A young company that sprays orchards for growers needs a driverless orchard sprayer, so that nobody has to sit in the mist. Its first machines must be at work next season, so parts that wear or fail must be available from stock. The sprayer drives itself between rows 2 to 4 m apart, on wet grass and furrows, and blows charged mist into trees on both sides. It works in rain, dust, sun and its own chemicals. Pickers may step in front of it. Between farms it passes under shed doors.

The maker has a general machine and fabrication shop, with the usual suppliers of castings, forgings, mouldings, extrusions, pressings, coatings, printed parts and electronics.

| Need | Target or limit |
|---|---|
| Volume | 60 a year |
| Cost to make | €40,000, with special tools written off over two years |
| Tank | 500 L, sprayed out in 35 min or less |
| Rated power | 11.5 kW from 51.2 V batteries |
| Running time at full load | 1 h or more |
| Empty mass | 900 kg at most |
| Length; width at any steering angle | 2.7 m; 1.7 m at most |
| Height at work; in transport | 3.4 m; 2.1 m at most |
| Mist outlets, aimed level | lowest at 1.1 m or less, highest at 2.5 m or more |
| Aim, set separately at each height | 25° down to 35° up |
| Air speed at the outlets | 25 m/s or more |
| Full tank, up a 20% slope | 2 km/h or more |
| Turning circle | 7 m at most |
| Hump under one wheel, all wheels still on the ground | 130 mm |
| Push on a person touched ahead, at 2 km/h, full | 400 N at most |
| Wheels | 23 × 9.5-12, five M12 bolts on a 114.3 mm circle |

---

**What the slope and the battery allow**

1. *Loads.* The machine is 783 kg empty and 1,283 kg full, or 12.6 kN. With 10% rolling resistance, a 20% slope needs 12.6 × (0.196 + 0.098) = 3.70 kN, or 1,070 N m at tyres of 290 mm radius.
2. *Power.* Eight blowers of 750 W, two traction motors of 2 kW, a 750 W pump, 500 W for steering and about 290 W for controls make 11.5 kW.
3. *Batteries.* Two lithium iron phosphate packs hold 2 × 51.2 V × 160 Ah = 16.4 kWh and weigh 148 kg. Lead at about 35 Wh/kg would weigh 470 kg and take the machine past 900 kg. The packs lie low between the wheels, outside the frame, and slide out sideways.

**Getting air to the treetops**

4. *Eight small blowers.* One central fan would need a duct about 360 mm across up to the outlets, with a joint wherever the machine folds. Four tiers of two heads need only cables and hoses. Each motor gives 750 W at 9,000 rpm, or 0.8 N m, directly on its rotor. A fork splits the air between two mouths with a nozzle in each.
5. *A mast that folds forward.* A fixed mast of 2.84 m fails the shed door. Folded to the rear, it would make the machine about 3.5 m long. Folded forward over the tank, it adds no length.
6. *Fold drive.* The upper mast and six heads weigh about 72 kg, centred 0.64 m from the hinge: 450 N m when level. The 10 kN actuator then has a lever of 210 mm, or 2,100 N m. Upright its lever is 66 mm. With the tank empty the brakes could give at most 8.5 m/s². Doubled for sway, such a stop asks 780 N m; the self-locking screw holds 18 kN × 66 mm = 1,190 N m, so no latch is needed. The same stop puts about 2.1 kN m into the foot of the 75 × 4 mm lower mast, or 86 MPa.
7. *Aim.* Each head turns on a large acetal ring and is clamped by a star knob in an arc slot, from 30° down to 40° up. Eight aiming motors would add cost for a setting that changes with the orchard.

**Driving on wet grass**

8. *Four driven wheels.* One driven axle carries about 6.3 kN and would need a grip of 0.59 on the slope. Two need 0.29. Each axle has a 9.5 N m motor and an 80:1 gearbox with differential: 9.5 × 80 × 0.85 = 645 N m, so 1,290 N m together. At 2,000 rpm the machine does 2.7 km/h.
9. *Axle beams.* The gearbox case is the middle of each beam, with 70 × 5 mm square tubes on both sides. In front, 3.1 kN at a wheel, 466 mm from the tube's root, gives 1.45 kN m and about 58 MPa, or 145 MPa in a jolt of 2.5 times. S355 yields at 355 MPa, but the welds' fatigue isn't shown yet. Each hub runs on two 50 × 80 mm tapered roller bearings.
10. *Steered front wheels.* Skid steering would tear the grass. A 6 kN ball-screw actuator works on a lever of at least 110 mm, or 660 N m. Turning two standing wheels takes about 2 × 0.6 × 3.1 kN × 175 mm = 650 N m, so the machine steers while rolling.
11. *Swinging front axle.* Four rigid wheels would lose contact on a hump. The axle swings 8° each way on a central pin, which gives 150 mm across the 1,090 mm track without springs.

**Carrying the liquid**

12. *Frame and tank.* Two 40 × 80 × 3 mm rails carry posts, crossbars and a 2 mm deck. A full tank loads the busiest crossbar to about 28 MPa at its posts. The tank is rotationally moulded HDPE, which resists the chemicals and needs a much cheaper mould than blow moulding. Two spigots locate it, and two steel straps leave it room to grow in the sun.
13. *Flow.* Sixteen nozzles pass 1.1 L/min each, or 17.6 L/min. Two agitators take 11 L/min. The 35 L/min pump covers both.

**Touching a person**

14. *Bumpers.* Each has 100 mm of travel on two springs, which push 80 N at rest and 330 N at the end. Two 12 N m motor brakes through 80:1 give 1,920 N m, or 5.2 m/s² when full. Down a 20% slope at 2 km/h the machine stops in 3 mm to trip, 28 mm of delay and 48 mm of braking: 79 mm. On the level at 2.7 km/h it needs 97 mm. Reversing at a creep alone wouldn't protect anyone standing behind, so the tail carries the same sprung bumper and switches as the nose, on a plate across the rails' ends. Pushed right in, its face still stands 79 mm behind the heads.

**Keeping mist out of the electrics**

15. *Hood.* Gutters and seals run round the hatch, and a bulkhead shuts the hood toward the tank. The hatch opens to 165° on friction hinges and leans there by itself.
16. *Cables and hoses.* Full load, losses included, draws 270 A behind a 355 A fuse. Combs on the rails hold the cables. One trunk and three hoses climb behind the mast, with a loop at the fold, and each tier has a fused junction box. A trailing strap discharges the frame.

**Making 60 a year within the cost aim**

- Sheet metal: laser, press brake and welding. A press tool of, say, €30,000 spread over 120 machines would add €250 to one fender. Folded facets replace curves.
- Frame, axle tubes and masts: sawn standard tube, welded and powder coated. The axles' bearing and pin seats are bored or reamed after welding.
- Hubs, pins and bushes: turned; the hubs' bearing seats and the swing and mast pins are ground.
- Impellers, vane rings and nozzle bridges: injection moulded in PA6-GF30. A mould of, say, €12,000 adds €12.50 to each of 960 impellers in two years. Walls are drafted by 1°.
- Forks: rotationally moulded HDPE, with the neck milled to fit.
- Antenna housing: printed, since 60 a year don't pay for a mould.
- Right-hand heads are left-hand ones turned over, so one set of tools serves both.
- Bought, from stock where suppliers confirm it: gearboxes, motors, actuators, packs, wheels, bearings, pump, valves, sensors and all electronics but the controller board.

**Order of assembly and service**

1. Weld and coat the frame; fit pump, filters, valves, fenders and packs.
2. Build both axles round their gearboxes; bolt the rear one and pin the front one under the frame.
3. Strap down the tank; fit the electrics.
4. Slide on the finished hood; fit bumpers and wheels.
5. Bolt on the lower mast, pin the upper one, and hang the eight heads built on the bench.

In service, packs come out through side doors, and with a head on the bench its blower comes out of the duct as one cartridge.

**Check against the brief**

- Volume: met; no process needs more than 60 machines a year.
- Cost: not costed; parts, hours and tools have to be added up from suppliers' prices. Folded sheet, sawn tube, shared heads and bought drives serve it.
- Tank: estimated at 537 L to the brim, to be tested by filling. Spraying time met: 500 / 17.6 = 28 min.
- Power: met, 11.5 kW at 51.2 V.
- Running time: to be tested; new packs, fully drained, give 320 Ah / 270 A = 71 min. Below 270 Ah they miss the hour, and have to be replaced or larger.
- Empty mass: met, 783 kg.
- Length: met, 2,576 mm over both bumpers. Width: met, 1,383 mm straight and about 1,530 mm at full lock.
- Height: met, 2,841 mm with level heads, about 3,030 mm with the top ones fully raised, and 1,840 mm folded.
- Outlets: met, 986 and 2,760 mm at their middles with level heads.
- Aim: met for each head beside level neighbours, 30° down to 40° up. Missed where two neighbours on one side aim toward each other: in the upper tiers their forks touch at about 10° each. Question for the buyer: is such crossing aim ever needed? It would take forks both shorter and lower, at a cost in air speed; with three tiers the tank would last 500 / 13.2 = 38 min, which is too long.
- Air speed: to be tested; estimated at 28 m/s.
- Slope: met for torque, 1,290 N m against 1,070, with the speed limit at 2.2 km/h on the climb; the grip of 0.29 on wet grass is to be tested.
- Turning circle: met, 5.6 to 6.3 m, depending on which front wheel slips.
- Hump: met, 150 mm.
- Push: to be tested. The springs give about 280 N at 79 mm, but the stop needs a grip of 0.54, which wet grass may not give. At the 0.29 that the climb needs anyway, a stop from 2 km/h takes 3 + 28 + 54 = 85 mm on the level, but 3 + 28 + 178 = 209 mm down a 20% slope. So the programmable safety relay watches speed and tilt. It holds the machine to 2 km/h on the level, to 2.2 km/h up a 20% slope, where it stops in 3 + 31 + 40 = 74 mm, and to 1 km/h downhill and in reverse. Down a 20% slope it then stops in 61 mm, or in 3 + 14 + 80 = 97 mm if the grip is only 0.25.
- Wheels: met, 23 × 9.5-12 on five M12 bolts at 114.3 mm.
- Rows: at full lock, 235 mm is left on each side in a 2 m row; driving itself along it is to be tested.
- Rain, dust, sun and chemicals: not shown; hood and heads have to be hosed and dusted, and plastics and coatings soaked in the chemicals and aged under UV lamps.
- Spares from stock: not shown; suppliers have to confirm the bought drives, and the maker has to stock impellers, forks and bushes.

Trade-offs I accept: at the motors' top speed the bumper has only 3 mm to spare on the level. Down a 20% slope it would then need about 130 mm, and on the level at a grip of 0.29 about 140 mm, so the machine keeps to the lower speeds above. The bumper behind adds 10 kg and 179 mm of length, and the machine still reverses at a creep. The fold uses 249.4 of the actuator's 250 mm, which leaves 0.6 mm for welding errors. That stays open: bore the pin holes after welding, or find a longer stroke. Folded, the actuator covers the tank's lid, so the tank is filled with the mast up. Each hub housing is reamed with its plate, and the two stay a pair.

Next, before release:

1. Measure stops on wet grass with both bumpers, on the level and down a 20% slope, and the climb. If a stop takes over 100 mm, lengthen the bumpers' travel; if wheels slip, change the tread.
2. Settle the aim with the buyer. If neighbours must aim toward each other, forks both shorter and lower have to be worked out; the model below doesn't have them.
3. Work out the fatigue of the welds at the axle tubes' roots and the mast's foot; thicken the tubes if it falls short.

design.py (build123d, millimetres) builds the pieces and their assembly, and ends with product, the parts list, where each made piece names the folder of its shop programs. Its other words: bodies: what moves as one, the first standing still; joins: how the copies of a body hold; joints: a tree, each at 0 in the pose drawn; stops: copies that meet at the end of a range; loops: pins that close a linkage; couples: gears, screws, belts and cables; rolls: how it runs on the floor; springs: their two ends; cables: drawn only; order: each copy with the way it comes from, and how far; show: about six seconds of the product at work; along: threaded on before the wire is fixed; carries: the load of its use; yearly: how many are made in a year; spec: the ratings, loads, sizes and flows of such a product; drives: what moves each axis; tools: tool points with their payload; tolerances: datums, sizes and fits that matter, by piece. Part 1 of 6:

FILE: design.py
"""Driverless orchard sprayer: four driven wheels, a 500 L tank, and eight blower heads on a folding mast.
x runs across (the machine's left is +x), y to the rear, z up from the floor."""

from functools import cache
from math import atan2, cos, degrees, hypot, radians, sin, tan

from build123d import *


WIDTH, LENGTH, HEIGHT, FOLDED_HEIGHT = 1383, 2576, 2841, 1840
NOSE_Y = -50  # the front bumper's face
TAIL_Y = 2347  # the rear edge of the heads; the rear bumper stands out behind them
X, Y, Z = Vector(1, 0, 0), Vector(0, 1, 0), Vector(0, 0, 1)
SIDES = {"left": 1, "right": -1}
BEND_RADIUS = {1.5: 2, 2: 2.5, 3: 4, 4: 5}  # inside, by sheet thickness
PITCH = {3: 0.5, 4: 0.7, 5: 0.8, 6: 1, 8: 1.25, 10: 1.5, 12: 1.75, 16: 2}  # ISO 261 coarse
CLEAR = {3: 3.4, 4: 4.5, 5: 5.5, 6: 6.6, 8: 9, 10: 11, 12: 13.5}  # ISO 273 medium
SEAM = 0.3  # each flange of a folded box stops so far short of its corner
EDGE_BREAK = 0.3  # brushed off the cut edges of large panels that a hand meets
PILOT = 3.3  # for tapping screws of 4.2
PLAY = 0.05  # off each pin that runs in a reamed bore
LEAD_IN, CLIP_GROOVE, CLIP_AT = 1, 12, (3.5, 4.85)  # the chamfer of a pin; its clip's groove, from its end
BUSH_D, PRESS = 25, 0.06  # the seat of each bush that is pressed in, and its interference, by which its bore closes
END_PLAY = 0.4  # at each side of what turns between welded plates
CLINCH = {5: 6.4, 6: 8.7}  # holes for self-clinching nuts
RIVET_HOLE, RIVET_SINK = 11, 13  # for countersunk rivet nuts M8, in the walls of tubes
INSERT_D, INSERT_L, INSERT_SUNK = 5.6, 4, 0.2  # knurled inserts M4, in plastic walls
BUTTON_HOLE, SENSOR_HOLE = 22.5, 18.5  # IEC 60947-5-1, 22 mm; IEC 60947-5-2, M18


def grid(xs, ys, z=0):
    return [Vector(x, y, z) for x in xs for y in ys]


def both(v):
    return (-v, v)


def circle(r, count, start=0, z=0):
    return [Vector(r * cos(radians(start + 360 * k / count)), r * sin(radians(start + 360 * k / count)), z) for k in range(count)]


def radial(angle):
    """A direction square to x: 0 is to the rear, 90 is up."""
    return Vector(0, cos(radians(angle)), sin(radians(angle)))


# Wheels and axles
FRONT_Y, REAR_Y, TRACK = 660, 1770, 1090
TYRE_R, TYRE_W, LUGS, RIM_R = 290, 240, 12, 152  # 23 x 9.5 on a 12 inch rim
AXLE_Z, AXLE_TUBE, AXLE_WALL = TYRE_R, 70, 5
GEARBOX_W, GEARBOX_R, GEARBOX_TOP, GEAR_RATIO = 130, 88, 86, 80
GEARBOX_SCREWS = [(y, z) for y in both(50) for z in both(22)] + [(y, -50) for y in both(22)]  # the lowest pair takes the beam's pull
FLANGE_D, FLANGE_T, GEARBOX_PILOT, GEARBOX_DOWEL = 136, 14, (56, 6), 55  # each half of an axle sits on a pilot of the gearbox, and a dowel clocks it
TUBE_X = GEARBOX_W / 2 + FLANGE_T
DOWEL_D, DOWEL_L = 8, 20  # ISO 2338
MOTOR_Y, MOTOR_SCREWS = 130, [(x, z) for x in both(52) for z in both(52)]  # frame size 130
SADDLE_T, SADDLE_L, SADDLE_SCREWS, SADDLE_DOWELS, SHAFT_WAY = 10, 130, grid(both(48), both(27)), grid(both(48), [0]), 46
SADDLE_TOP = GEARBOX_TOP + SADDLE_T
SHAFT_AF, SOCKET_AF, SHAFT_START, SHAFT_FLOAT = 25, 25.1, 21, 0.5  # hexagon half shafts, which float so far at each end
SHAFT_FLATS = SHAFT_AF - 2 * PLAY  # the bar's flats are ground, so that each shaft slides into its sockets
HUB_X, HUB_PLATE = 449, 12  # the face that each hub unit is screwed to
HUB_SCREW_R, HUB_FACE, HUB_END, HUB_HEX, PLUG_L = 55, 101, 111, 62, 16
SHAFT_END = HUB_X + HUB_END - PLUG_L - SHAFT_FLOAT
BEARING_BORE, BEARING_D, BEARING_W, CUP_W, BEARING_AT, HUB_NUT_L = 50, 80, 20, 15.5, (15, 50), 14  # ISO 355, 32010 X
CUP_SEAT, CONE_SEAT = BEARING_D - 0.03, BEARING_BORE + 0.02  # N7 and m5
SEAL_BORE, SEAL_AT, HOUSING_L, HOUSING_FLANGE = 60, 73, 82, 22
WHEEL_BOLTS, DISC_T = circle(114.3 / 2, 5), 5  # 5 x M12 on 114.3

# Steering and swing
KINGPIN_X, KINGPIN_D, KINGPIN_HEAD, KINGPIN_SCREWS = 385, 20, 5, grid(both(20), [0])
NIPPLE_THREAD, GREASE_WAY, GREASE_HOLE = 8, 28, 3
YOKE_X, YOKE_W, YOKE_H, YOKE_WALL, YOKE_END_T, EAR_T, THRUST = (263, 326), 100, 120, 6, 15, 12, 3
SUPPORT_D, SUPPORT_W, SUPPORT_IN = 62, 16, 12.7  # ISO 464, size 206 with a snap ring: carries each front shaft beside its joint
SUPPORT_SEAT = SUPPORT_D - 0.02  # N7, bored after welding
KNUCKLE_Z, KNUCKLE_T, KNUCKLE_W = YOKE_H / 2 + EAR_T + THRUST, 12, 136
TRACK_ARM, STEER_ARM = Vector(-32, 147), Vector(-10, -140)  # from the kingpin
STEER_BASE, STEER_BASE_T, STEER_EYE, STEER_PIN, STEER_THREAD = Vector(-170, STEER_ARM.Y), 10, 30, 20, 16
STEER_LENGTH = KINGPIN_X + STEER_ARM.X - STEER_BASE.X
STEER_RANGE = (-30, 35.3)  # at each lock, the inner wheel's knuckle meets the horns of its ears
STEER_BALL = 29  # ISO 12240-1, size 20, in both eyes of the actuator
ROD_END_W, ROD_END_REACH = 16, 36  # ISO 12240-4, M12
TRACK_ROD_D, TRACK_ROD_THREAD = 20, 26
TRACK_ROD_L = 2 * (KINGPIN_X + TRACK_ARM.X - ROD_END_REACH)
JOINT_FLOOR = 32  # from the cross to the floor of each socket of a universal joint
SWING, SWING_PIN, SWING_BARREL_D, SWING_BARREL_L, ARCH_T, ARCH_AT = 8, 20, 44, 134, 10, 47
SWING_Z = AXLE_Z + SADDLE_TOP + SWING_BARREL_D / 2
SHIM_T, KEEPER_BOLTS = 1, [(x, 26) for x in both(26)]
HANGER_Y, HANGER_T = SWING_BARREL_L / 2 + THRUST + SHIM_T, 10
SEAT_T, SEAT_BOLTS = 12, grid([0], both(54))

# Frame
RAIL_X, RAIL_W, RAIL_H, RAIL_WALL, RAIL_Y, RAIL_BOTTOM = 220, 40, 80, 3, (166, 2310), 460
RAIL_TOP, RAIL_OUT, RAIL_IN = RAIL_BOTTOM + RAIL_H, RAIL_X + RAIL_W / 2, RAIL_X - RAIL_W / 2
CROSS_Y = (*(FRONT_Y + s for s in both(HANGER_Y + HANGER_T + RAIL_W / 2)), 1560, 1935, 2290)
FENDER_Z, BAR_W, BAR_H, BAR_L, DECK_T = 675, 40, 30, 1140, 2
HOOD_BARS, DECK_BARS, STRAP_BARS = (270, 560), (1085, 1440), (693, 1807)
DECK_Z = FENDER_Z + BAR_H
FENDER_SCREW_X, LEG_W = (300, 540), 60
STOP_BOTTOM = round(SWING_Z - (SWING_Z - AXLE_Z - AXLE_TUBE / 2) / cos(radians(SWING)) + RAIL_OUT * tan(radians(SWING)), 1)
NOSE_T, REAR_DECK_T, REAR_DECK_Y, DRAIN_AT = 8, 8, 1830, Vector(-138, 2020)
PUMP_Y, PUMP_TRAY_T, PUMP_TRAY_SCREWS, PUMP_SCREWS = 1262, 4, grid(both(RAIL_X), both(130)), grid(both(72), both(90))
FILTERS, FILTER_SCREWS = {"Suction filter": (-120, 1882, 96), "Pressure filter": (120, 1882, 76)}, grid(both(60), [0])
RELIEF_AT, RELIEF_THREAD, RELIEF_OUT = Vector(72, 132, 84), 21, 33  # G1/2 in the pump's head
VALVE_Y, VALVE_SCREWS, VALVE_X, VALVE_END, STIR_X = 2225, grid(both(190), [0]), (-60, 0, 60), 178, 166
REAR_PANEL, REAR_PANEL_Y, REAR_STOP_Z, REAR_SENSOR_Z = (100, 22, 280), 2296, 232, 168  # width, depth, height; its stop button and range sensor, above the deck
LANE_X, COMB_T, COMB_SCREW, COMB_SLEEVE, COMB_YS = 180, 6, 70, 12, STRAP_BARS + DECK_BARS
LANES = {"plus": (13, 553), "minus": (13, 571), "trunk": (24, 594), "motor": (16, 619), "sensor": (10, 637), "pump": (10, 652), "signal": (6, 665)}  # diameter and height of the cables along each rail
LANE_PAIR = 7  # the signal lane takes two leads, so far apart

# Battery boxes, fenders, bumper
BOX_X, BOX_Y, BOX_Z, BOX_T, BOX_LIP = 668, (1075, 1450), (215, 672), 3, 28
BOX_MID, DOOR_TOP, BACK_TOP = sum(BOX_Y) / 2, 650, RAIL_BOTTOM + 25
PACK, PACK_X = (400, 312, 388), 458
PACK_SCREWS = grid(both(160), both(120))
PACK_SOCKET, POWER_THREAD, PLUG_H = Vector(145, 0, 282), 48, 66  # in a step of the pack, right behind the door
DOOR_SCREWS = [(y, sum(BOX_Z) / 2 + z) for y in both(170) for z in both(150)]
SKIN, LIP_Z, LIP_IN = 2, 612, 23.5
FENDER_IN, FENDER_Y = RAIL_OUT + 2, (245, 2100)
FENDER_NOSE, FENDER_WIDE, FENDER_TAIL, ARCH_FOOT = (610, 174), (408, 1720), 636, 345
MARKER_X, MARKER_Y, MARKER = 630, (FRONT_Y + 50, REAR_Y), (38, 24, 7)
BUMPER_W, BUMPER_Z, BUMPER_DEEP, BUMPER_FLAT, BUMPER_SWEEP = 1340, (386, 449), 20, 1040, 72  # its ends are swept back
BUMPER_STROKE = 100  # full, at 0.76 m/s, the machine stops in 97: 3 to trip, 38 in the 50 ms of relay and brakes, 56 braking
GUIDE_X, GUIDE_Z, GUIDE_D, GUIDE_END, GUIDE_FLANGE, SWITCH_X = 290, sum(BUMPER_Z) / 2, 16, RAIL_Y[0] + 30, 6, 264
MOUNT_L = 20  # rubber mounts let the bumper yaw, so that a push at one end does not jam its guides
GUIDE_START = NOSE_Y + SKIN + MOUNT_L
SPRING_D, SPRING_WIRE, SPRING_COILS, SPRING_FREE = 25, 2.5, 24, 212  # together 80 N at rest and 330 N at the stroke's end
SPRING_FITTED = RAIL_Y[0] - NOSE_T - GUIDE_FLANGE - GUIDE_START
SOUNDER_AT = Vector(-120, 0, 50)  # on the nose plate

# Hood, hatch, gantry
HOOD_FRONT, HOOD_CORNER, HOOD_REAR, HOOD_X, HATCH_X = NOSE_Y + BUMPER_DEEP + BUMPER_STROKE, 170, 680, 608, 390
CHIN_Z, FOOT_Z, SILL_Z, KNEE_Z, ROOF_Z, ROOF_Y, ROOF_X = 385, 342, 704, 1005, 1195, 302, 476
ROOF_CORNER = ROOF_Y + (ROOF_X - HATCH_X) * (HOOD_CORNER - HOOD_FRONT) / (HOOD_X - HATCH_X)
SLOPE = degrees(atan2(ROOF_Z - KNEE_Z, ROOF_Y - HOOD_FRONT))
HOOD_SCREWS = grid([588], (310, 480, 640))
SLAT_PITCH, SLAT_GAP, HATCH_SKIN, HATCH_OPEN = 100, 2.5, 1.5, 165  # open, the hatch leans past its centre of weight
HINGE_X, HINGE_W, LEAF_T, HINGE_SCREWS = 260, 60, 6, grid(both(18), [24])
ROOF_RAIL, ROOF_RAIL_Y, DOUBLER_T, POST_HOLE = 25, ROOF_Y + 55, 5, 30  # under the roof
HANDLE, HANDLE_Z, HANDLE_SCREWS, FINGER_GAP = (146, 17, 30), 715, both(66), 24
LOCK_D, LOCK_SQUARE, CAM_T, CAM_REACH, CAM_PLAY = 10, 7, 3, 22, 0.05  # a key turns a cam behind the front panel's edge
GUTTER_X, GUTTER_W, GUTTER_DEEP, GUTTER_T, GUTTER_DROP = 366, 35, 34, 1.5, 335  # behind the hatch's edges, down to below the electrics
SEAL_UP, SEAL_DOWN, SEAL_W, SEAL_BULB, SEAL_GRIP = 255, 268, 8, 5.1, 8  # the cross seals, from the knee; the sponge is squeezed by a quarter
CHARGE_AT, RESET_AT = Vector(HOOD_X, 330, 800), Vector(HOOD_X, 330, 930)  # in the left flank
LAMP_X, LAMP_Z, LAMP_D, BEZEL_D, BEZEL_T, BEZEL_THREAD, BEZEL_SCREWS = 313, 604, 88, 122, 10, 5.5, circle(54, 3, 90)
SENSOR_Z, SENSOR_X = 508, (-LAMP_X, 0, LAMP_X)
STOP_X, STOP_Z, COLLAR_D, COLLAR_H = 466, 1097, 84, 10
POST, POST_X, POST_Y, POST_WALL = 50, 427, 643, 3
GANTRY_X, GANTRY_FACE, GANTRY_Y, GANTRY_CHAMFER, GANTRY_Z, GANTRY_BASE_T = 456, 405, (487, 672), 60, (1425, 1495), 3
WINDOW, WINDOW_Z, LIDAR_SCREWS = (98, 24), 1462, grid(both(40), [535])
DOME, DOME_Y, DOME_SCREWS = (200, 112, 74), 575, grid(both(84), both(38))
ANTENNA_Y, BEACON_AT, LID_SCREWS = 590, Vector(352, 598), grid(both(250), (517, 657))

# Electrics under the hood
TRAY_X, TRAY_Y, TRAY_T, TRAY_HOLE = 350, (130, HOOD_REAR), 3, 96
TRAY_Z, TRAY_HOLES = DECK_Z + TRAY_T, grid(both(125), [400])
TRAY_SCREWS, BULKHEAD_SCREWS = grid(both(330), HOOD_BARS), grid(both(320), [657])
CASE, CASE_T, CASE_BACK = (520, 360, 130), 3, 636
LID_PLAY, LID_GAP, GASKET_T, GASKET_W = 0.4, 2.7, 4, 12  # the gasket is squeezed by a third
CASE_FEET, CASE_LID_SCREWS = [(x, z) for x in both(215) for z in (32, 108)], [(y, 119) for y in both(140)]
BOARD, BOARD_R, BOARD_AT, BOARD_HOLES, STANDOFF = (160, 100, 1.6), 3, Vector(-125, 95), grid((-74, 0, 74), both(44)), 10
BOARD_OUTPUTS = {"LAMPS": -60, "BEACON": -48, "SOUNDER": -36, "CONTACTOR": -24, "FRONT_BRAKE": -12, "REAR_BRAKE": 12, "LEFT_VALVE": 24, "CENTRE_VALVE": 36, "RIGHT_VALVE": 48}  # x of each plug
BOARD_PLUG_Y = 39
PANEL_Z, PANEL_HALF, PANEL_SCREWS, SOCKETS = 62, 109, both(123), [(y, z) for z in both(12) for y in range(-90, 91, 30)]
EAR = 8  # from the body of a unit to each of its two screws
SHROUD_D, SHROUD_H = 26, 20  # the insulating cover over each power terminal
TRAY_UNITS = {  # length, width, height; places: x, y, turn
    "Isolator": ((70, 70, 60), [(-250, 185, 0)]),
    "Main fuse": ((90, 40, 40), [(-105, 185, 0)]),
    "Contactor": ((70, 60, 75), [(45, 185, 0)]),
    "Bus block": ((160, 70, 45), [(225, 185, 0)]),
    "Inverter": ((150, 120, 70), [(-255, 390, 90), (255, 390, 90)]),
    "Pump driver": ((150, 90, 50), [(0, 390, 90)]),
}
CASE_UNITS = {
    "Computer": ((170, 110, 55), [(105, 95, 0)]),
    "Converter": ((130, 70, 40), [(110, -95, 0)]),
    "Radio": ((100, 60, 30), [(110, -8, 0)]),
    "Safety relay": ((100, 45, 95), [(-140, -80, 90)]),
    "Inertial sensor": ((50, 40, 25), [(-40, -95, 0)]),
}

# Tank
TANK_X, TANK_Y, TANK_Z, TANK_WALL, TANK_R = 600, (712, 1788), DECK_Z + DECK_T, 7, 12
TANK_KNEE, TANK_SHOULDER, TANK_BACK, TANK_CROWN = 1018, (508, 1131), (420, 1160), (345, 1197)
TANK_CORNER, CROWN_Y = (1650, 500), (1375, 1748)
NECK_Y, NECK_D, NECK_TOP, LID_D, LID_TOP = 1628, 186, 1232, 216, 1262
NECK_CAP, NECK_STOCK, NECK_SEAT = 20, 2, 22.5  # routed off: the cap that closes the neck in the mould, and so much a side down the lid ring's seat
SUMP_X, SUMP_Y, SUMP_DEEP, SUMP_DRAFT = 160, (1125, 1395), 50, 5  # in the middle of the floor: on a slope of 5 degrees about 10 L stay behind
PORT_D, TANK_PORTS = 25, {"outlet": Vector(-105, 1330, -SUMP_DEEP), "level": Vector(-105, 1190, -SUMP_DEEP), "relief": Vector(105, 1190, -SUMP_DEEP), "return": Vector(120, 1630, 0)}
JET_D, JETS = 40, grid(both(300), [TANK_Y[1]], 48)  # two venturi agitators in the rear wall sweep the floor
STRAP_X, STRAP, STRAP_GAP, STRAP_STUD, STUD_TOP = 380, (30, 2), 20, 120, 765  # a nut under each end draws a strap down
SPIGOT_D, SPIGOT_WALL, SPIGOT_H, POCKET = 80, 4, 30, (87, 44)  # two spigots on the deck stand in pockets of the tank's floor
SPIGOTS = grid(both(RAIL_X), DECK_BARS[:1])
FLUTE_X, FLUTE = (-200, 0, 200), (100, 40, 14)  # stiffen the end walls

# Mast
MAST_Y, LOWER, UPPER, MAST_WALL, MAST_TOP, SPLIT_Z, CAP_T = 2070, 75, 70, 4, 2753, 1490, 4
FOOT, FOOT_T, FOOT_BOLTS = 200, 10, grid(both(75), both(75))
MAST_FOOT_Z = RAIL_TOP + REAR_DECK_T
FOLD_PIN, FOLD_BARREL_D, FOLD = 20, 36, 90
FOLD_Y = MAST_Y - UPPER / 2 - FOLD_BARREL_D / 2
FOLD_Z = FOLDED_HEIGHT - (TAIL_Y - FOLD_Y)
LIFT_TOP, LIFT_FOOT, LIFT_PIN, LIFT_EYE = Vector(0, 1920, 2087), Vector(0, 1961, 1307), 16, 30
LIFT_LENGTH = (LIFT_TOP - LIFT_FOOT).length
CHEEK_T, LUG_T, LUG_Z = 6, 4, (1915, 2289)
FORK_HALF = 189
TIERS = (1093, 1664, 2158, HEIGHT - FORK_HALF)
PAD_T = 8  # the lowest tier stands out further
WING_BOLTS = [(-132, -40), (-132, 88)]
JUNCTION, JUNCTION_SCREWS = (80, 125, 57), [(-22, -54), (22, 54)]  # the blowers' power, behind the mast at each tier
JUNCTION_DROP, TRUNK_BOW = 70, Vector(138, 106, 114)  # the lowest box sits so much lower, so that the trunk bows out gently at the fold
JUNCTION_Z = [z + 25 - JUNCTION_DROP * (z == TIERS[0]) for z in TIERS]
LIFT_SLACK = 60  # the fold actuator's lead arches so far over its gland
TRUNK_BACK, GLAND, HEAD_GLAND = 33, (40, 30), Vector(54, -49, 20)  # M32 for the trunk; the mouth of each head's M16
RISERS, RISER_D, RISER_THREAD = {"right": (-13, 70), "centre": (0, 93), "left": (13, 70)}, 13, 16  # the hoses pass behind the boxes: across the mast, and behind it
SHELF_W, SHELF_L, SHELF_FOOT, SHELF_Z, SHELF_SCREWS = 58, 110, 54, 103, [(x, -44) for x in both(18)]  # a bracket so far from a box's middle holds their fittings
SHELVES = [(tier, -1) for tier in range(len(TIERS))] + [(0, 1)]  # under each box, and over the lowest, where the fold's loop begins
FEEDS = {"right": (0, 1, 2), "centre": (3,), "left": (0, 1, 2)}  # the tiers that each section sprays with
TAILS, BRANCH = (-30, 60), (36, 32)  # the ends of a fitting's two hose tails; its branch, out and up
SLEEVE_D = 16  # a sleeve through the mast takes each bolt's squeeze

# Heads: from the pivot on the blower's axis, x outward
PIVOT_X, BELL_R = 258, 140
HEAD_Y, AIM = TAIL_Y - BELL_R, (-30, 40)
BRACKET_T, SLIDE_Y, STRIP_Y, WING_Y = 3, -108, -197, -154
BRACKET_X, BRACKET_Z, STRIP_X, WING_Z = (-68, 100), (-72, 125), (-115, -35), (-55, 103)
PIVOT_HOLE, PIVOT_D, PIVOT_T, PIVOT_SCREWS, CLAMP_R = 58, 128, 13, circle(56, 4), 88  # a star knob clamps each head in its arc slot
CRADLE_X, CRADLE_H, CRADLE_REAR = (-78, 106), 125, 45
DUCT_D, DUCT_WALL, DUCT_X = 180, 5, (-100, 130)
DUCT_BORE, DUCT_LAND = 172, (0, 101.8)  # bored from both ends, up to a land of the raw tube
BELL_T, BELL_X, BELL_SCREWS = 1.5, (-135, -80), (-89, (0, 120, 240))
GUARD_T, OUTLET_GUARD_T, SPOKES, HOSE_HOLE = 4, 3, 8, 25
GUARD_KEY = (102, [180 / SPOKES])  # the tip of a screw keys the outlet guard, at the end of a spoke
DRAFT = tan(radians(1))  # on moulded pieces
VANE_X, VANES, VANE_PLATE, VANE_WALL, VANE_SCREWS = (-15, 30), 4, 4, 4.4, (-6.5, (60, 180, 300))
VANE_D, MOTOR_FACE = DUCT_BORE - 1.1, VANE_X[0] + VANE_PLATE
VANE_KEY = (22, [0])  # the tip of a screw finds a notch in the ring, and so lines up its inserts
FAN_HUB, FAN_RIM, BLADES, FAN_SEAT, FAN_SCREWS = 70, -19, 5, (-48, -39), circle(20, 4)
VANE_T, MOTOR_CUP = (1, 3.6, 1.6), FAN_HUB - 7.2  # a vane at its nose, at the parting and at its tail
VANE_ROOT, BLADE_ROOT = 1.4, 1.2  # fillets
BLADE_X, BLADE_T, BLADE_ROWS = -33, 2.8, ((28, 30, 47), (58, 46, 32), (88, 56, 23))  # radius, chord, pitch angle
FORK_WALL, FORK_NECK, FORK_SEAT, FORK_SEAM = 4, (105, 133, 87), DUCT_BORE - 0.2, (266, 1.5, 0.5)  # the neck is moulded oversize, and milled to its seat; the seam's x, width and height
FORK_SCREWS, NECK_RING, NECK_RING_GAP = (120, range(30, 360, 60)), (15, 4), 10  # six screws clamp the neck between the duct and an open ring
CROTCH = 0.75  # a rotomoulded wall runs thinner over an inside corner
FORK_ROWS = [  # one branch: x, lower edge, upper edge, half its depth
    (FORK_NECK[1], -FORK_NECK[2], FORK_NECK[2], FORK_NECK[2]), (143, -81, 90.5, 86), (166, -46, 108, 77), (206, -3, 133, 66), (228, 20, 144, 60),
    (252, 34, 153, 53), (285, 39, 161, 43), (325, 33, 173, 33), (345, 30, 181, 30), (364, 26, FORK_HALF, 30)]
MOUTH_X, MOUTH_Z, MOUTH_HALF = FORK_ROWS[-1][0], (FORK_ROWS[-1][1] + FORK_HALF) / 2, FORK_ROWS[-1][3]
BRIDGE_SCREW_X, NOZZLE_SEAT = -12, 14
TEE_X, TEE_SEAT, TEE_PORTS, TEE_H, ELBOW_H = 70, 84.6, both(5.5), 22, 14
LEADS = {"Motor grommet": (78, 124, 22, 10), "Lead grommet": (52, 280, 11, 7)}  # through the duct: x, angle, hole, bore
HEAD_UNITS = {"Blower controller": ((110, 55, 22), Vector(-8, -56, CRADLE_H - BRACKET_T)), "Charger": ((70, 44, 22), Vector(-28, -56, BRACKET_T - CRADLE_H))}


# Features. Each works on the part that is being built.

def along(at, way):
    """A place whose z points along way."""
    return Plane(origin=at, z_dir=way).location


def outline(corners, plane=Plane.XY):
    """A sketch through corners (u, v) or (u, v, radius)."""
    with BuildSketch(plane) as sketch:
        Polygon(*[c[:2] for c in corners], align=None)
        for u, v, radius in [c for c in corners if len(c) > 2]:
            fillet(sketch.vertices().sort_by_distance((u, v, 0))[0], radius)
    return sketch.sketch


def hollow(w, h, wall, plane=Plane.XY):
    """The section of a cold-formed tube, EN 10219."""
    with BuildSketch(plane) as sketch:
        RectangleRounded(w, h, 1.5 * wall)
        RectangleRounded(w - 2 * wall, h - 2 * wall, wall / 2, mode=Mode.SUBTRACT)
    return sketch.sketch


def block(x, y, z, radius=0, about=Axis.Z, mode=Mode.ADD):
    """A box between two values on each axis, its edges along one axis rounded."""
    box = Solid.make_box(abs(x[1] - x[0]), abs(y[1] - y[0]), abs(z[1] - z[0]), Plane((min(x), min(y), min(z))))
    add(box.fillet(radius, box.edges().filter_by(about)) if radius else box, mode=mode)


def boss(d, points, way, length, mode=Mode.ADD):
    with Locations(*[along(p, way) for p in points]):
        Cylinder(d / 2, length, align=(Align.CENTER, Align.CENTER, Align.MIN), mode=mode)


def holes(d, points, way, depth):
    boss(d, points, way, depth, Mode.SUBTRACT)


def hexagon(af, at, way, length, mode=Mode.ADD):
    with BuildSketch(Plane(origin=at, z_dir=way)) as sketch:
        RegularPolygon(af / 2, 6, major_radius=False)
    extrude(sketch.sketch, amount=length, dir=way, mode=mode)


def turned(profile, at=(0, 0, 0), way=Z, mode=Mode.ADD):
    """Revolves a profile of (diameter, distance along way)."""
    axis = Plane(origin=at, z_dir=way)
    half = outline([(p[0] / 2, *p[1:]) for p in profile], Plane(origin=at, x_dir=axis.x_dir, z_dir=-axis.y_dir))
    revolve(half, Axis(at, way), mode=mode)


def blind_thread(d, at, way, depth):
    """A tapped hole, drilled three pitches deeper than its thread."""
    core, floor = d - PITCH[d], depth + 3 * PITCH[d]
    turned([(0, 0), (d, 0), (d, depth), (core, depth), (core, floor), (0, floor + 0.3 * core)], at, way, Mode.SUBTRACT)


def rivet_holes(points, way, wall):
    for p in points:
        turned([(0, 0), (RIVET_SINK, 0), (RIVET_HOLE, (RIVET_SINK - RIVET_HOLE) / 2), (RIVET_HOLE, wall), (0, wall)], p, way, Mode.SUBTRACT)


def ring(d, bore, length, edge=0.5):
    """The profile of a plain ring with its edges broken."""
    return [(bore + 2 * edge, 0), (d - 2 * edge, 0), (d, edge), (d, length - edge), (d - 2 * edge, length), (bore + 2 * edge, length), (bore, length - edge), (bore, edge)]


def flanged(d, bore, length, flange, thick):
    """The profile of a bush or pin: its flange under z = 0, a lead-in at its far end."""
    inside = [(bore + 1, length), (bore, length - 0.5), (bore, 0.5 - thick), (bore + 1, -thick)] if bore else [(0, length), (0, -thick)]
    return [(flange - 1, -thick), (flange, 0.5 - thick), (flange, 0), (d, 0), (d, length - 0.8), (d - 1.6, length), *inside]


def facing(panel):
    return sum(((a - panel[0]).cross(b - panel[0]) for a, b in zip(panel, panel[1:])), Vector()).normalized()


def shared_edge(one, other):
    """The numbers of two edges that lie along each other, if two panels have such."""
    for i, (a, b) in enumerate(zip(one, one[1:] + one[:1])):
        way = (b - a).normalized()
        for j, (c, d) in enumerate(zip(other, other[1:] + other[:1])):
            low, high = sorted(((c - a).dot(way), (d - a).dot(way)))
            if max((p - a).cross(way).length for p in (c, d)) < 1e-3 and min(high, (b - a).length) - max(low, 0) > 1:
                return i, j


def folded(t, inward, *panels, beside=(), relief=0):
    """Sheet metal of thickness t. Each panel is given by the corners of one face, and is bent from the first earlier panel that
    it shares an edge with. The metal lies toward inward of the first panel. Other shared edges, and those shared with the
    panels beside it, are open corner seams. Each bend stops short of its ends by relief."""
    r, panels, beside = BEND_RADIUS[t], [[Vector(p) for p in panel] for panel in panels], [[Vector(p) for p in panel] for panel in beside]
    if facing(panels[0]).dot(Vector(inward)) > 0:
        panels[0].reverse()
    way = lambda panel, i: (panel[(i + 1) % len(panel)] - panel[i]).normalized()
    out = lambda panel, i: way(panel, i).cross(facing(panel))
    setback, bends = [[0] * len(panel) for panel in panels], []
    for k, panel in enumerate(panels[1:], 1):
        m = next(m for m in range(k) if shared_edge(panels[m], panel))
        i, j = shared_edge(panels[m], panel)
        if way(panels[m], i).dot(way(panel, j)) > 0:
            panel.reverse()
            i, j = shared_edge(panels[m], panel)
        angle, convex = facing(panels[m]).get_angle(facing(panel)), facing(panel).dot(out(panels[m], i)) > 0
        setback[m][i] = setback[k][j] = (r + t * convex) * tan(radians(angle / 2))
        bends.append((m, i, k, j, angle, convex))
    for k, panel in enumerate(panels):
        for other in panels[:k] + panels[k + 1:] + [b for b in beside if b != panel and b[::-1] != panel]:
            if (seam := shared_edge(panel, other)) and not setback[k][seam[0]]:
                setback[k][seam[0]] = t * tan(radians(out(panel, seam[0]).get_angle(-out(other, seam[1])) / 2)) + SEAM * (other in panels)
    flats = [[p + (way(panel, i - 1) * -back[i] + way(panel, i) * back[i - 1]) / out(panel, i).dot(way(panel, i - 1)) for i, p in enumerate(panel)] for panel, back in zip(panels, setback)]
    solids = [Solid.extrude(Face(Wire.make_polygon(flat)), facing(panel) * -t) for flat, panel in zip(flats, panels)]
    for m, i, k, j, angle, convex in bends:
        line, normal, start = way(panels[m], i), facing(panels[m]), flats[m][i]
        ends = sorted((p - start).dot(line) for p in (start, flats[m][(i + 1) % len(flats[m])], flats[k][j], flats[k][(j + 1) % len(flats[k])]))
        a, b = start + line * (ends[1] + relief), start + line * (ends[2] - relief)
        axis = Axis(a - normal * (r + t), line) if convex else Axis(a + normal * r, -line)
        solids.append(Solid.revolve(Face(Wire.make_polygon([a, b, b - normal * t, a - normal * t])), angle, axis))
    add(solids)


def break_edges(part, size, t=SKIN, square=lambda edge: False):
    """Both sides of a panel's cut outline and of its windows; with size 0 the panel stays as the laser leaves it."""
    flats = part.faces().filter_by(GeomType.PLANE).filter_by(lambda face: face.area > t * face.outer_wire().length)
    bends = part.faces().filter_by(GeomType.CYLINDER).edges().filter_by(GeomType.LINE)
    on_bend = lambda edge: any((edge @ 0.5 - line @ 0).cross(line % 0).length < 1e-3 for line in bends if line.length > 2 * t)
    cuts = [wire for face in flats for wire in face.wires() if wire.edges().filter_by(GeomType.LINE)]
    if size:
        chamfer([edge for wire in cuts for edge in wire.edges() if edge.length > t + size and not on_bend(edge) and not square(edge)], size)


def flat_x(x, y, z):
    return [(x, y[0], z[0]), (x, y[1], z[0]), (x, y[1], z[1]), (x, y[0], z[1])]


def flat_y(x, y, z):
    return [(x[0], y, z[0]), (x[1], y, z[0]), (x[1], y, z[1]), (x[0], y, z[1])]


def flat_z(x, y, z):
    return [(x[0], y[0], z), (x[1], y[0], z), (x[1], y[1], z), (x[0], y[1], z)]


def other_hand(piece):
    with BuildPart() as part:
        add(piece)
        mirror(about=Plane.YZ, mode=Mode.REPLACE)
    return part.part


def lathe_piece(profile):
    with BuildPart() as part:
        turned(profile)
    return part.part


def cut_tube(w, h, wall, length):
    with BuildPart() as part:
        extrude(hollow(w, h, wall), amount=length, dir=Z)
    return part.part


def sleeve(bore, d, length):
    return lathe_piece([(bore, 0), (d, 0), (d, length), (bore, length)])


def rectangle(x, y, radius):
    return [(x[0], y[0], radius), (x[1], y[0], radius), (x[1], y[1], radius), (x[0], y[1], radius)]


# Frame: MAG welded, then powder coated

def make_rail():
    """From its front end, on the middle of its underside."""
    with BuildPart() as part:
        extrude(hollow(RAIL_W, RAIL_H, RAIL_WALL, Plane.XZ.shift_origin((0, 0, RAIL_H / 2))), amount=RAIL_Y[1] - RAIL_Y[0], dir=Y)
        rivet_holes([(0, PUMP_Y + p.Y - RAIL_Y[0], 0) for p in PUMP_TRAY_SCREWS[:2]], Z, RAIL_WALL)
    return part.part


def make_cross_member():
    return cut_tube(RAIL_W, RAIL_H, RAIL_WALL, 2 * RAIL_IN)


def make_deck_post():
    with BuildPart() as part:
        add(cut_tube(BAR_W, BAR_W, RAIL_WALL, FENDER_Z - RAIL_TOP))
        rivet_holes([(0, -BAR_W / 2, COMB_SCREW)], Y, RAIL_WALL)
    return part.part


def make_cable_comb():
    """Stands on the rail in front of a post; each cable snaps into its lane from the middle of the machine."""
    lane, inner = LANE_X - RAIL_X, LANE_X - RAIL_X - 17
    with BuildPart() as part:
        with BuildSketch():
            add(outline(rectangle((inner, 16), (0, FENDER_Z - RAIL_TOP), 3)))
            for name, (d, z) in LANES.items():
                pair = LANE_PAIR * (name == "signal")
                with Locations((lane - pair / 2, z - RAIL_TOP)):
                    SlotOverall(d + 0.4 + pair, d + 0.4, mode=Mode.SUBTRACT) if pair else Circle(d / 2 + 0.2, mode=Mode.SUBTRACT)
                with Locations((inner, z - RAIL_TOP)):
                    Rectangle(2 * (lane - inner), 0.85 * d, mode=Mode.SUBTRACT)
        extrude(amount=COMB_T)
        holes(COMB_SLEEVE, [(0, COMB_SCREW, 0)], Z, COMB_T)
    return part.part


def make_deck_bar():
    with BuildPart() as part:
        extrude(hollow(BAR_W, BAR_H, RAIL_WALL, Plane.YZ.shift_origin((0, 0, BAR_H / 2))), amount=BAR_L / 2, both=True)
    return part.part


def make_hood_bar():
    with BuildPart() as part:
        add(make_deck_bar())
        rivet_holes([(s * x, 0, 0) for x in FENDER_SCREW_X for s in both(1)], Z, RAIL_WALL)
        rivet_holes([(x, 0, BAR_H) for x in both(TRAY_SCREWS[0].X)], -Z, RAIL_WALL)
    return part.part


def make_strap_bar():
    with BuildPart() as part:
        add(make_deck_bar())
        rivet_holes([(s * x, 0, 0) for x in FENDER_SCREW_X for s in both(1)], Z, RAIL_WALL)
        holes(CLEAR[8], grid(both(STRAP_X), [0]), Z, BAR_H)
    return part.part


def make_tank_deck(broken=EDGE_BREAK):
    with BuildPart() as part:
        extrude(outline(rectangle(both(BAR_L / 2 - 10), (STRAP_BARS[0] + 7, STRAP_BARS[1] - 7), 10)), amount=DECK_T, dir=Z)
        block(both(SUMP_X + 14), (SUMP_Y[0] - 14, SUMP_Y[1] + 14), (0, DECK_T), 24, mode=Mode.SUBTRACT)
        holes(70, [TANK_PORTS["return"]], Z, DECK_T)
        break_edges(part, broken, DECK_T)
    return part.part


def make_tank_spigot():
    return sleeve(SPIGOT_D - 2 * SPIGOT_WALL, SPIGOT_D, SPIGOT_H)


def make_tail_plate(broken=EDGE_BREAK):
    """Closes the rails and carries a bumper's guides; z = 0 is the guides' height."""
    low, high, shoulder = -32, RAIL_TOP + 6 - GUIDE_Z, 36
    half = [(GUIDE_X + 36, low, 12), (GUIDE_X + 36, shoulder, 12), (RAIL_OUT + 8, shoulder + 16, 12), (RAIL_OUT + 8, high, 6)]
    with BuildPart() as part:
        extrude(outline(half + [(-x, z, r) for x, z, r in half[::-1]], Plane.XZ), amount=NOSE_T, dir=Y)
        holes(BUSH_D, [(x, 0, 0) for x in both(GUIDE_X)], Y, NOSE_T)
        holes(12, [(x, 0, 0) for x in both(SWITCH_X)], Y, NOSE_T)
        break_edges(part, broken, NOSE_T)
    return part.part


def make_nose_plate(broken=EDGE_BREAK):
    """The tail's plate, with a hole for the sounder."""
    with BuildPart() as part:
        add(make_tail_plate(broken))
        holes(8, [SOUNDER_AT], Y, NOSE_T)
    return part.part


def make_bumper_stop():
    """Ends the rear bumper's way in, as the hood does in front; its open end is deburred at the saw."""
    with BuildPart() as part:
        add(cut_tube(BAR_W, BAR_W, RAIL_WALL, RAIL_Y[0] - NOSE_T - HOOD_FRONT))
        chamfer(part.faces().sort_by(Axis.Z)[-1].edges(), EDGE_BREAK)
    return part.part


def make_rear_deck(broken=EDGE_BREAK):
    """About the mast's foot."""
    with BuildPart() as part:
        extrude(outline(rectangle(both(RAIL_OUT - 10), (REAR_DECK_Y - MAST_Y, RAIL_Y[1] - 10 - MAST_Y), 10)), amount=REAR_DECK_T, dir=Z)
        holes(CLEAR[12], FOOT_BOLTS, Z, REAR_DECK_T)
        holes(48, [DRAIN_AT - Y * MAST_Y], Z, REAR_DECK_T)
        holes(6, [p + Vector(x, y - MAST_Y) for x, y, d in FILTERS.values() for p in FILTER_SCREWS], Z, REAR_DECK_T)
        holes(6, [p + Y * (VALVE_Y - MAST_Y) for p in VALVE_SCREWS], Z, REAR_DECK_T)
        break_edges(part, broken, REAR_DECK_T)
    return part.part


def make_rear_panel():
    """Stands on the deck behind the valves; about the foot of its rear face."""
    wide, deep, high = REAR_PANEL
    with BuildPart() as part:
        folded(SKIN, -Y, flat_y(both(wide / 2), 0, (0, high)), *[flat_x(x, (-deep, 0), (0, high)) for x in both(wide / 2)])
        holes(BUTTON_HOLE, [Z * REAR_STOP_Z], -Y, SKIN)
        holes(SENSOR_HOLE, [Z * REAR_SENSOR_Z], -Y, SKIN)
    return part.part


def make_hanger():
    top = RAIL_TOP - 12 - SWING_Z
    with BuildPart() as part:
        extrude(outline([(-28, -28, 26), (28, -28, 26), (80, RAIL_BOTTOM - SWING_Z, 10), (80, top, 6), (-80, top, 6), (-80, RAIL_BOTTOM - SWING_Z, 10)], Plane.XZ), amount=HANGER_T, dir=Y)
        holes(SWING_PIN, [(0, 0, 0)], Y, HANGER_T)
        holes(8, [(x, 0, z) for x, z in KEEPER_BOLTS], Y, HANGER_T)
    return part.part


def make_swing_stop():
    return cut_tube(RAIL_W, LEG_W, RAIL_WALL, RAIL_BOTTOM - STOP_BOTTOM)


def make_axle_post():
    return cut_tube(RAIL_W, LEG_W, RAIL_WALL, RAIL_BOTTOM - AXLE_Z - AXLE_TUBE / 2 - 2 * SEAT_T)


def seat_plate(hole):
    with BuildPart() as part:
        extrude(outline(rectangle(both(32), both(75), 10)), amount=SEAT_T, dir=Z)
        holes(hole, SEAT_BOLTS, Z, SEAT_T)
    return part.part


def make_post_foot():
    return seat_plate(12)


def make_battery_wall(broken=EDGE_BREAK):
    """About the middle of its inner edge; its lip takes the door."""
    x, half = (0, BOX_X - RAIL_OUT), (BOX_Z[1] - BOX_Z[0]) / 2
    with BuildPart() as part:
        folded(BOX_T, Y, flat_y(x, 0, both(half)), flat_x(x[1], (0, BOX_LIP), both(half - BOX_Z[1] + DOOR_TOP)))
        holes(CLINCH[6], [(x[1], y + BOX_MID - BOX_Y[0], z - sum(BOX_Z) / 2) for y, z in DOOR_SCREWS[:2]], -X, BOX_T)
        break_edges(part, broken, BOX_T)
    return part.part


def make_battery_floor(broken=EDGE_BREAK):
    """About the middle of its inner edge."""
    x, half = (BOX_T, BOX_X - RAIL_OUT - 8), BOX_Y[1] - BOX_MID - BOX_T
    with BuildPart() as part:
        folded(BOX_T, Z, flat_z(x, both(half), 0), *[flat_y(x, y, (0, 40)) for y in both(half)])
        holes(CLEAR[8], [p + X * (PACK_X - RAIL_OUT) for p in PACK_SCREWS], Z, BOX_T)
        break_edges(part, broken, BOX_T)
    return part.part


def make_battery_back(broken=EDGE_BREAK):
    """Welded to rail, walls and floor: it takes the pack's push fore and aft in shear."""
    half = BOX_Y[1] - BOX_MID - BOX_T
    with BuildPart() as part:
        block((0, BOX_T), both(half), (0, BACK_TOP - BOX_Z[0]))
        break_edges(part, broken, BOX_T)
    return part.part


def make_battery_door(broken=EDGE_BREAK):
    half, top = BOX_Y[1] - BOX_MID, DOOR_TOP - BOX_Z[0]
    with BuildPart() as part:
        extrude(outline(rectangle(both(half), (0, top), 5), Plane.YZ), amount=SKIN, dir=X)
        block((0, SKIN), both(60), (top - 98, top - 72), 10, Axis.X, Mode.SUBTRACT)  # hand hold
        holes(CLEAR[6], [(0, y, z - BOX_Z[0]) for y, z in DOOR_SCREWS], X, SKIN)
        break_edges(part, broken)
    return part.part


def make_pump_tray():
    with BuildPart() as part:
        extrude(outline(rectangle(both(RAIL_OUT - 4), both(150), 12)), amount=PUMP_TRAY_T, dir=-Z)
        holes(CLEAR[8], PUMP_TRAY_SCREWS, -Z, PUMP_TRAY_T)
        holes(CLEAR[8], PUMP_SCREWS, -Z, PUMP_TRAY_T)
    return part.part


# Axles: about the middle of the differential

def make_saddle():
    """Screwed and dowelled on top of the front gearbox; carries the swing barrel."""
    with BuildPart() as part:
        extrude(outline(rectangle(both(GEARBOX_W / 2), both(SADDLE_L / 2), 6)), amount=SADDLE_T, dir=Z)
        holes(CLEAR[12], SADDLE_SCREWS, Z, SADDLE_T)
        holes(DOWEL_D, SADDLE_DOWELS, Z, SADDLE_T)
    return part.part


def make_tube_flange():
    """Its top meets the gearbox, and y is up. It is faced and bored after welding, in line with the tube's other end."""
    with BuildPart() as part:
        boss(FLANGE_D, [(0, 0, 0)], Z, FLANGE_T)
        holes(GEARBOX_PILOT[0], [(0, 0, 0)], Z, FLANGE_T)
        holes(CLEAR[10], [(y, z, 0) for y, z in GEARBOX_SCREWS], Z, FLANGE_T)
        holes(DOWEL_D, [Y * GEARBOX_DOWEL], Z, FLANGE_T)
    return part.part


def make_barrel_arch():
    """Leads the pull of the front wheels from the saddle into the swing barrel; about the barrel's axis."""
    r, foot = SWING_BARREL_D / 2, GEARBOX_W / 2 - 11
    with BuildPart() as part:
        extrude(outline([(-foot, -r), (foot, -r), (foot, 4, 10), (20, r + 14, 20), (-20, r + 14, 20), (-foot, 4, 10)], Plane.XZ), amount=ARCH_T, dir=Y)
        holes(SWING_BARREL_D + 0.4, [(0, 0, 0)], Y, ARCH_T)
        block(both(r + 0.2), (0, ARCH_T), (-r, 0), mode=Mode.SUBTRACT)
    return part.part


def make_front_tube():
    return cut_tube(AXLE_TUBE, AXLE_TUBE, AXLE_WALL, YOKE_X[0] - YOKE_END_T - TUBE_X)


def make_rear_tube():
    return cut_tube(AXLE_TUBE, AXLE_TUBE, AXLE_WALL, HUB_X - FLANGE_T - TUBE_X)


def make_axle_seat():
    return seat_plate(CLEAR[12])


def hub_holes(turn, t):
    """Four screws and two dowels of a hub unit, and the way for its shaft."""
    holes(SHAFT_WAY, [(0, 0, 0)], Z, t)
    holes(CLEAR[10], circle(HUB_SCREW_R, 4, turn), Z, t)
    holes(DOWEL_D, circle(HUB_SCREW_R, 2, turn + 45), Z, t)


def make_axle_flange():
    """Its top is faced after welding; its dowel holes are reamed together with the hub housing's."""
    with BuildPart() as part:
        boss(144, [(0, 0, 0)], Z, FLANGE_T)
        hub_holes(0, FLANGE_T)
    return part.part


def make_yoke_end():
    with BuildPart() as part:
        extrude(outline(rectangle(both(YOKE_W / 2 - 2), both(YOKE_H / 2 - 2), 7)), amount=YOKE_END_T, dir=Z)
        holes(SUPPORT_SEAT, [(0, 0, 0)], Z, YOKE_END_T)
    return part.part


def make_yoke_box():
    return cut_tube(YOKE_W, YOKE_H, YOKE_WALL, YOKE_X[1] - YOKE_X[0])


def make_yoke_ear():
    """About its kingpin. The knuckle's web meets one of its two horns at full lock."""
    root, web = YOKE_X[0] + 8 - KINGPIN_X, HUB_X - HUB_PLATE - KINGPIN_X
    near, far = [Vector(web, out).rotate(Axis.Z, STEER_RANGE[1]) for out in (22, 58)]
    half = [(near.X, near.Y, 10), (far.X, far.Y, 3), (-14, far.Y, 8), (-55, 40, 40), (root, 40, 5)]
    with BuildPart() as part:
        extrude(outline(half + [(x, -y, r) for x, y, r in half[::-1]]), amount=EAR_T, dir=Z)
        holes(BUSH_D, [(0, 0, 0)], Z, EAR_T)
    return part.part


def make_steering_bracket():
    """About the actuator's pin; its outer edge keeps clear of the swing stop."""
    far = AXLE_TUBE / 2 - 12 - STEER_BASE.Y
    with BuildPart() as part:
        extrude(outline([(-24, -25, 22), (24, -25, 22), (26, 40, 30), (80, far - 50, 10), (80, far, 5), (-10, far, 5), (-10, far - 65, 20), (-24, 30, 20)]), amount=STEER_BASE_T, dir=Z)
        holes(STEER_THREAD, [(0, 0, 0)], Z, STEER_BASE_T)
    return part.part


def knuckle_plate(rear=(), front=(), pins=()):
    """About its kingpin, with or without arms."""
    web, half = HUB_X - KINGPIN_X, KNUCKLE_W / 2
    with BuildPart() as part:
        extrude(outline([(web, -half), (web, half), *(rear or [(30, half, 20), (-36, 30, 30)]), *(front or [(-36, -30, 30), (30, -half, 20)])]), amount=KNUCKLE_T, dir=Z)
        holes(KINGPIN_D, [(0, 0, 0)], Z, KNUCKLE_T)
        holes(6, KINGPIN_SCREWS, Z, KNUCKLE_T)
        for d, at in pins:
            holes(d, [at], Z, KNUCKLE_T)
    return part.part


REAR_ARM = [(22, KNUCKLE_W / 2, 20), (TRACK_ARM.X + 16, TRACK_ARM.Y + 20, 18), (TRACK_ARM.X - 22, TRACK_ARM.Y + 20, 18)]
FRONT_ARM = [(-36, 0, 60), (STEER_ARM.X - 24, STEER_ARM.Y - 25, 22), (STEER_ARM.X + 23, STEER_ARM.Y - 25, 22), (28, -KNUCKLE_W / 2, 20)]


def make_knuckle_foot():
    return knuckle_plate()


def make_track_arm():
    return knuckle_plate(REAR_ARM, pins=[(12, TRACK_ARM)])


def make_steering_arm():
    return knuckle_plate(REAR_ARM, FRONT_ARM, [(12, TRACK_ARM), (STEER_THREAD, STEER_ARM)])


def make_knuckle_web():
    with BuildPart() as part:
        block(both(KNUCKLE_W / 2), both(KNUCKLE_Z), (0, HUB_PLATE))
        hub_holes(45, HUB_PLATE)
    return part.part


KINGPIN = flanged(KINGPIN_D - PLAY, 0, KNUCKLE_T + THRUST + EAR_T, 54, KINGPIN_HEAD)
GREASE_Z = KNUCKLE_T + THRUST + EAR_T / 2
KINGPIN_BUSH = flanged(BUSH_D + PRESS, KINGPIN_D + PRESS, EAR_T, 42, THRUST - END_PLAY)
SWING_BARREL = ring(SWING_BARREL_D, BUSH_D, SWING_BARREL_L, 0.8)
SWING_BUSH = flanged(BUSH_D + PRESS, SWING_PIN + PRESS, 30, 44, THRUST - END_PLAY)
SWING_PIN_L = 2 * (HANGER_Y + HANGER_T) + 2  # it stands out behind, whatever the welded width
HUB_HOUSING = [(BEARING_D + 2, 0), (127, 0), (128, 0.5), (128, HOUSING_FLANGE - 0.5), (127, HOUSING_FLANGE), (96, HOUSING_FLANGE), (96, HOUSING_L - 1), (94, HOUSING_L),
               (BEARING_D + 2, HOUSING_L), (CUP_SEAT, HOUSING_L - 1), (CUP_SEAT, BEARING_AT[1]), (72, BEARING_AT[1]), (72, BEARING_AT[0] + BEARING_W),
               (CUP_SEAT, BEARING_AT[0] + BEARING_W), (CUP_SEAT, 1)]
HUB_SHOULDER = BEARING_AT[1] + BEARING_W
HUB = [(SHAFT_AF, 1), (BEARING_BORE - 2, 1), (BEARING_BORE, 2), (BEARING_BORE, BEARING_AT[0] + 2), (CONE_SEAT, BEARING_AT[0] + 3), (CONE_SEAT, HUB_SHOULDER),
       (SEAL_BORE - 2, HUB_SHOULDER), (SEAL_BORE, HUB_SHOULDER + 1), (SEAL_BORE, HUB_FACE - 15), (143, HUB_FACE - 15), (145, HUB_FACE - 14), (145, HUB_FACE - 1), (143, HUB_FACE), (60, HUB_FACE), (60, HUB_END - 1), (58, HUB_END),
       (33, HUB_END), (33, HUB_END - PLUG_L - 3), (31.5, HUB_END - PLUG_L - 3), (31.5, HUB_HEX), (SHAFT_AF, HUB_HEX)]


def make_kingpin():
    """Grease goes from a nipple in its head to the middle of its bush."""
    with BuildPart() as part:
        turned(KINGPIN)
        holes(CLEAR[6], KINGPIN_SCREWS, -Z, KINGPIN_HEAD)
        turned([(0, 0), (6, 0), (6, NIPPLE_THREAD), (5, NIPPLE_THREAD), (5, GREASE_WAY), (0, GREASE_WAY + 1.5)], Z * -KINGPIN_HEAD, Z, Mode.SUBTRACT)
        holes(GREASE_HOLE, [(0, -KINGPIN_D / 2, GREASE_Z)], Y, KINGPIN_D)
    return part.part


def make_kingpin_bush():
    return lathe_piece(KINGPIN_BUSH)


def make_swing_barrel():
    with BuildPart() as part:
        turned(SWING_BARREL)
        holes(6, [(SWING_BARREL_D / 2, 0, SWING_BARREL_L / 2)], -X, SWING_BARREL_D / 2)
    return part.part

def make_swing_bush():
    return lathe_piece(SWING_BUSH)


def ground_pin(d, length, thread=0, play=PLAY):
    """Ground from bright bar, about its middle; the ends are tapped, or grooved for a DIN 6799 clip."""
    d, half = d - play, length / 2
    side = [(0, half), (d - 2 * LEAD_IN, half), (d, half - LEAD_IN)]
    if not thread:
        side += [(d, half - CLIP_AT[0]), (CLIP_GROOVE, half - CLIP_AT[0]), (CLIP_GROOVE, half - CLIP_AT[1]), (d, half - CLIP_AT[1])]
    with BuildPart() as part:
        turned(side + [(across, -z) for across, z in side[::-1]])
        for way in both(Z) if thread else ():
            blind_thread(thread, way * half, -way, 2 * thread)
    return part.part


def make_swing_pin():
    return ground_pin(SWING_PIN, SWING_PIN_L, 10, 2 * PLAY)


def make_swing_shim():
    """Its thickness is chosen to suit the welded hangers."""
    return sleeve(SWING_PIN + 0.4, SWING_BARREL_D, SHIM_T)


def make_pin_keeper():
    """Bolted to the swing pin's end and to the front hanger, it keeps the pin from sliding and turning."""
    x, y = KEEPER_BOLTS[1]
    with BuildPart() as part:
        extrude(outline([(-14, -17, 10), (14, -17, 10), (x + 13, y - 8, 10), (x + 13, y + 13, 10), (-x - 13, y + 13, 10), (-x - 13, y - 8, 10)]), amount=CAP_T, dir=Z)
        holes(CLEAR[10], [(0, 0, 0)], Z, CAP_T)
        holes(CLEAR[8], [(*p, 0) for p in KEEPER_BOLTS], Z, CAP_T)
    return part.part


def make_pin_cap():
    with BuildPart() as part:
        boss(32, [(0, 0, 0)], Z, CAP_T)
        holes(CLEAR[10], [(0, 0, 0)], Z, CAP_T)
    return part.part


def make_hub_housing():
    with BuildPart() as part:
        turned(HUB_HOUSING)
        holes(10, circle(HUB_SCREW_R, 4), Z, HOUSING_FLANGE)
        holes(8, circle(HUB_SCREW_R, 2, 45), Z, HOUSING_FLANGE)
    return part.part


def make_hub():
    """M50 x 1.5 for a GUK 10 nut at its inner end, M33 x 1.5 for a DIN 908 plug at its outer end."""
    with BuildPart() as part:
        turned(HUB)
        hexagon(SOCKET_AF, (0, 0, 0), Z, HUB_HEX, Mode.SUBTRACT)
        holes(12, [p + Z * HUB_FACE for p in WHEEL_BOLTS], -Z, 15)
    return part.part


SHAFT_CHAMFER = [(SHAFT_AF - 2, 0), (SHAFT_AF + 5, 2)]


def hexagon_shaft(length):
    with BuildPart() as part:
        hexagon(SHAFT_FLATS, (0, 0, 0), Z, length)
        turned([(0, 0), *SHAFT_CHAMFER, *[(d, length - z) for d, z in SHAFT_CHAMFER[::-1]], (0, length)], mode=Mode.INTERSECT)
    return part.part


def make_rear_shaft():
    return hexagon_shaft(SHAFT_END - SHAFT_START)


def make_front_shaft():
    return hexagon_shaft(KINGPIN_X - JOINT_FLOOR - SHAFT_FLOAT - SHAFT_START)


def make_stub_shaft():
    return hexagon_shaft(SHAFT_END - KINGPIN_X - JOINT_FLOOR - SHAFT_FLOAT)


def make_track_rod():
    with BuildPart() as part:
        boss(TRACK_ROD_D, [(0, 0, -TRACK_ROD_L / 2)], Z, TRACK_ROD_L)
        for s in both(1):
            blind_thread(12, (0, 0, s * TRACK_ROD_L / 2), Z * -s, TRACK_ROD_THREAD)
    return part.part
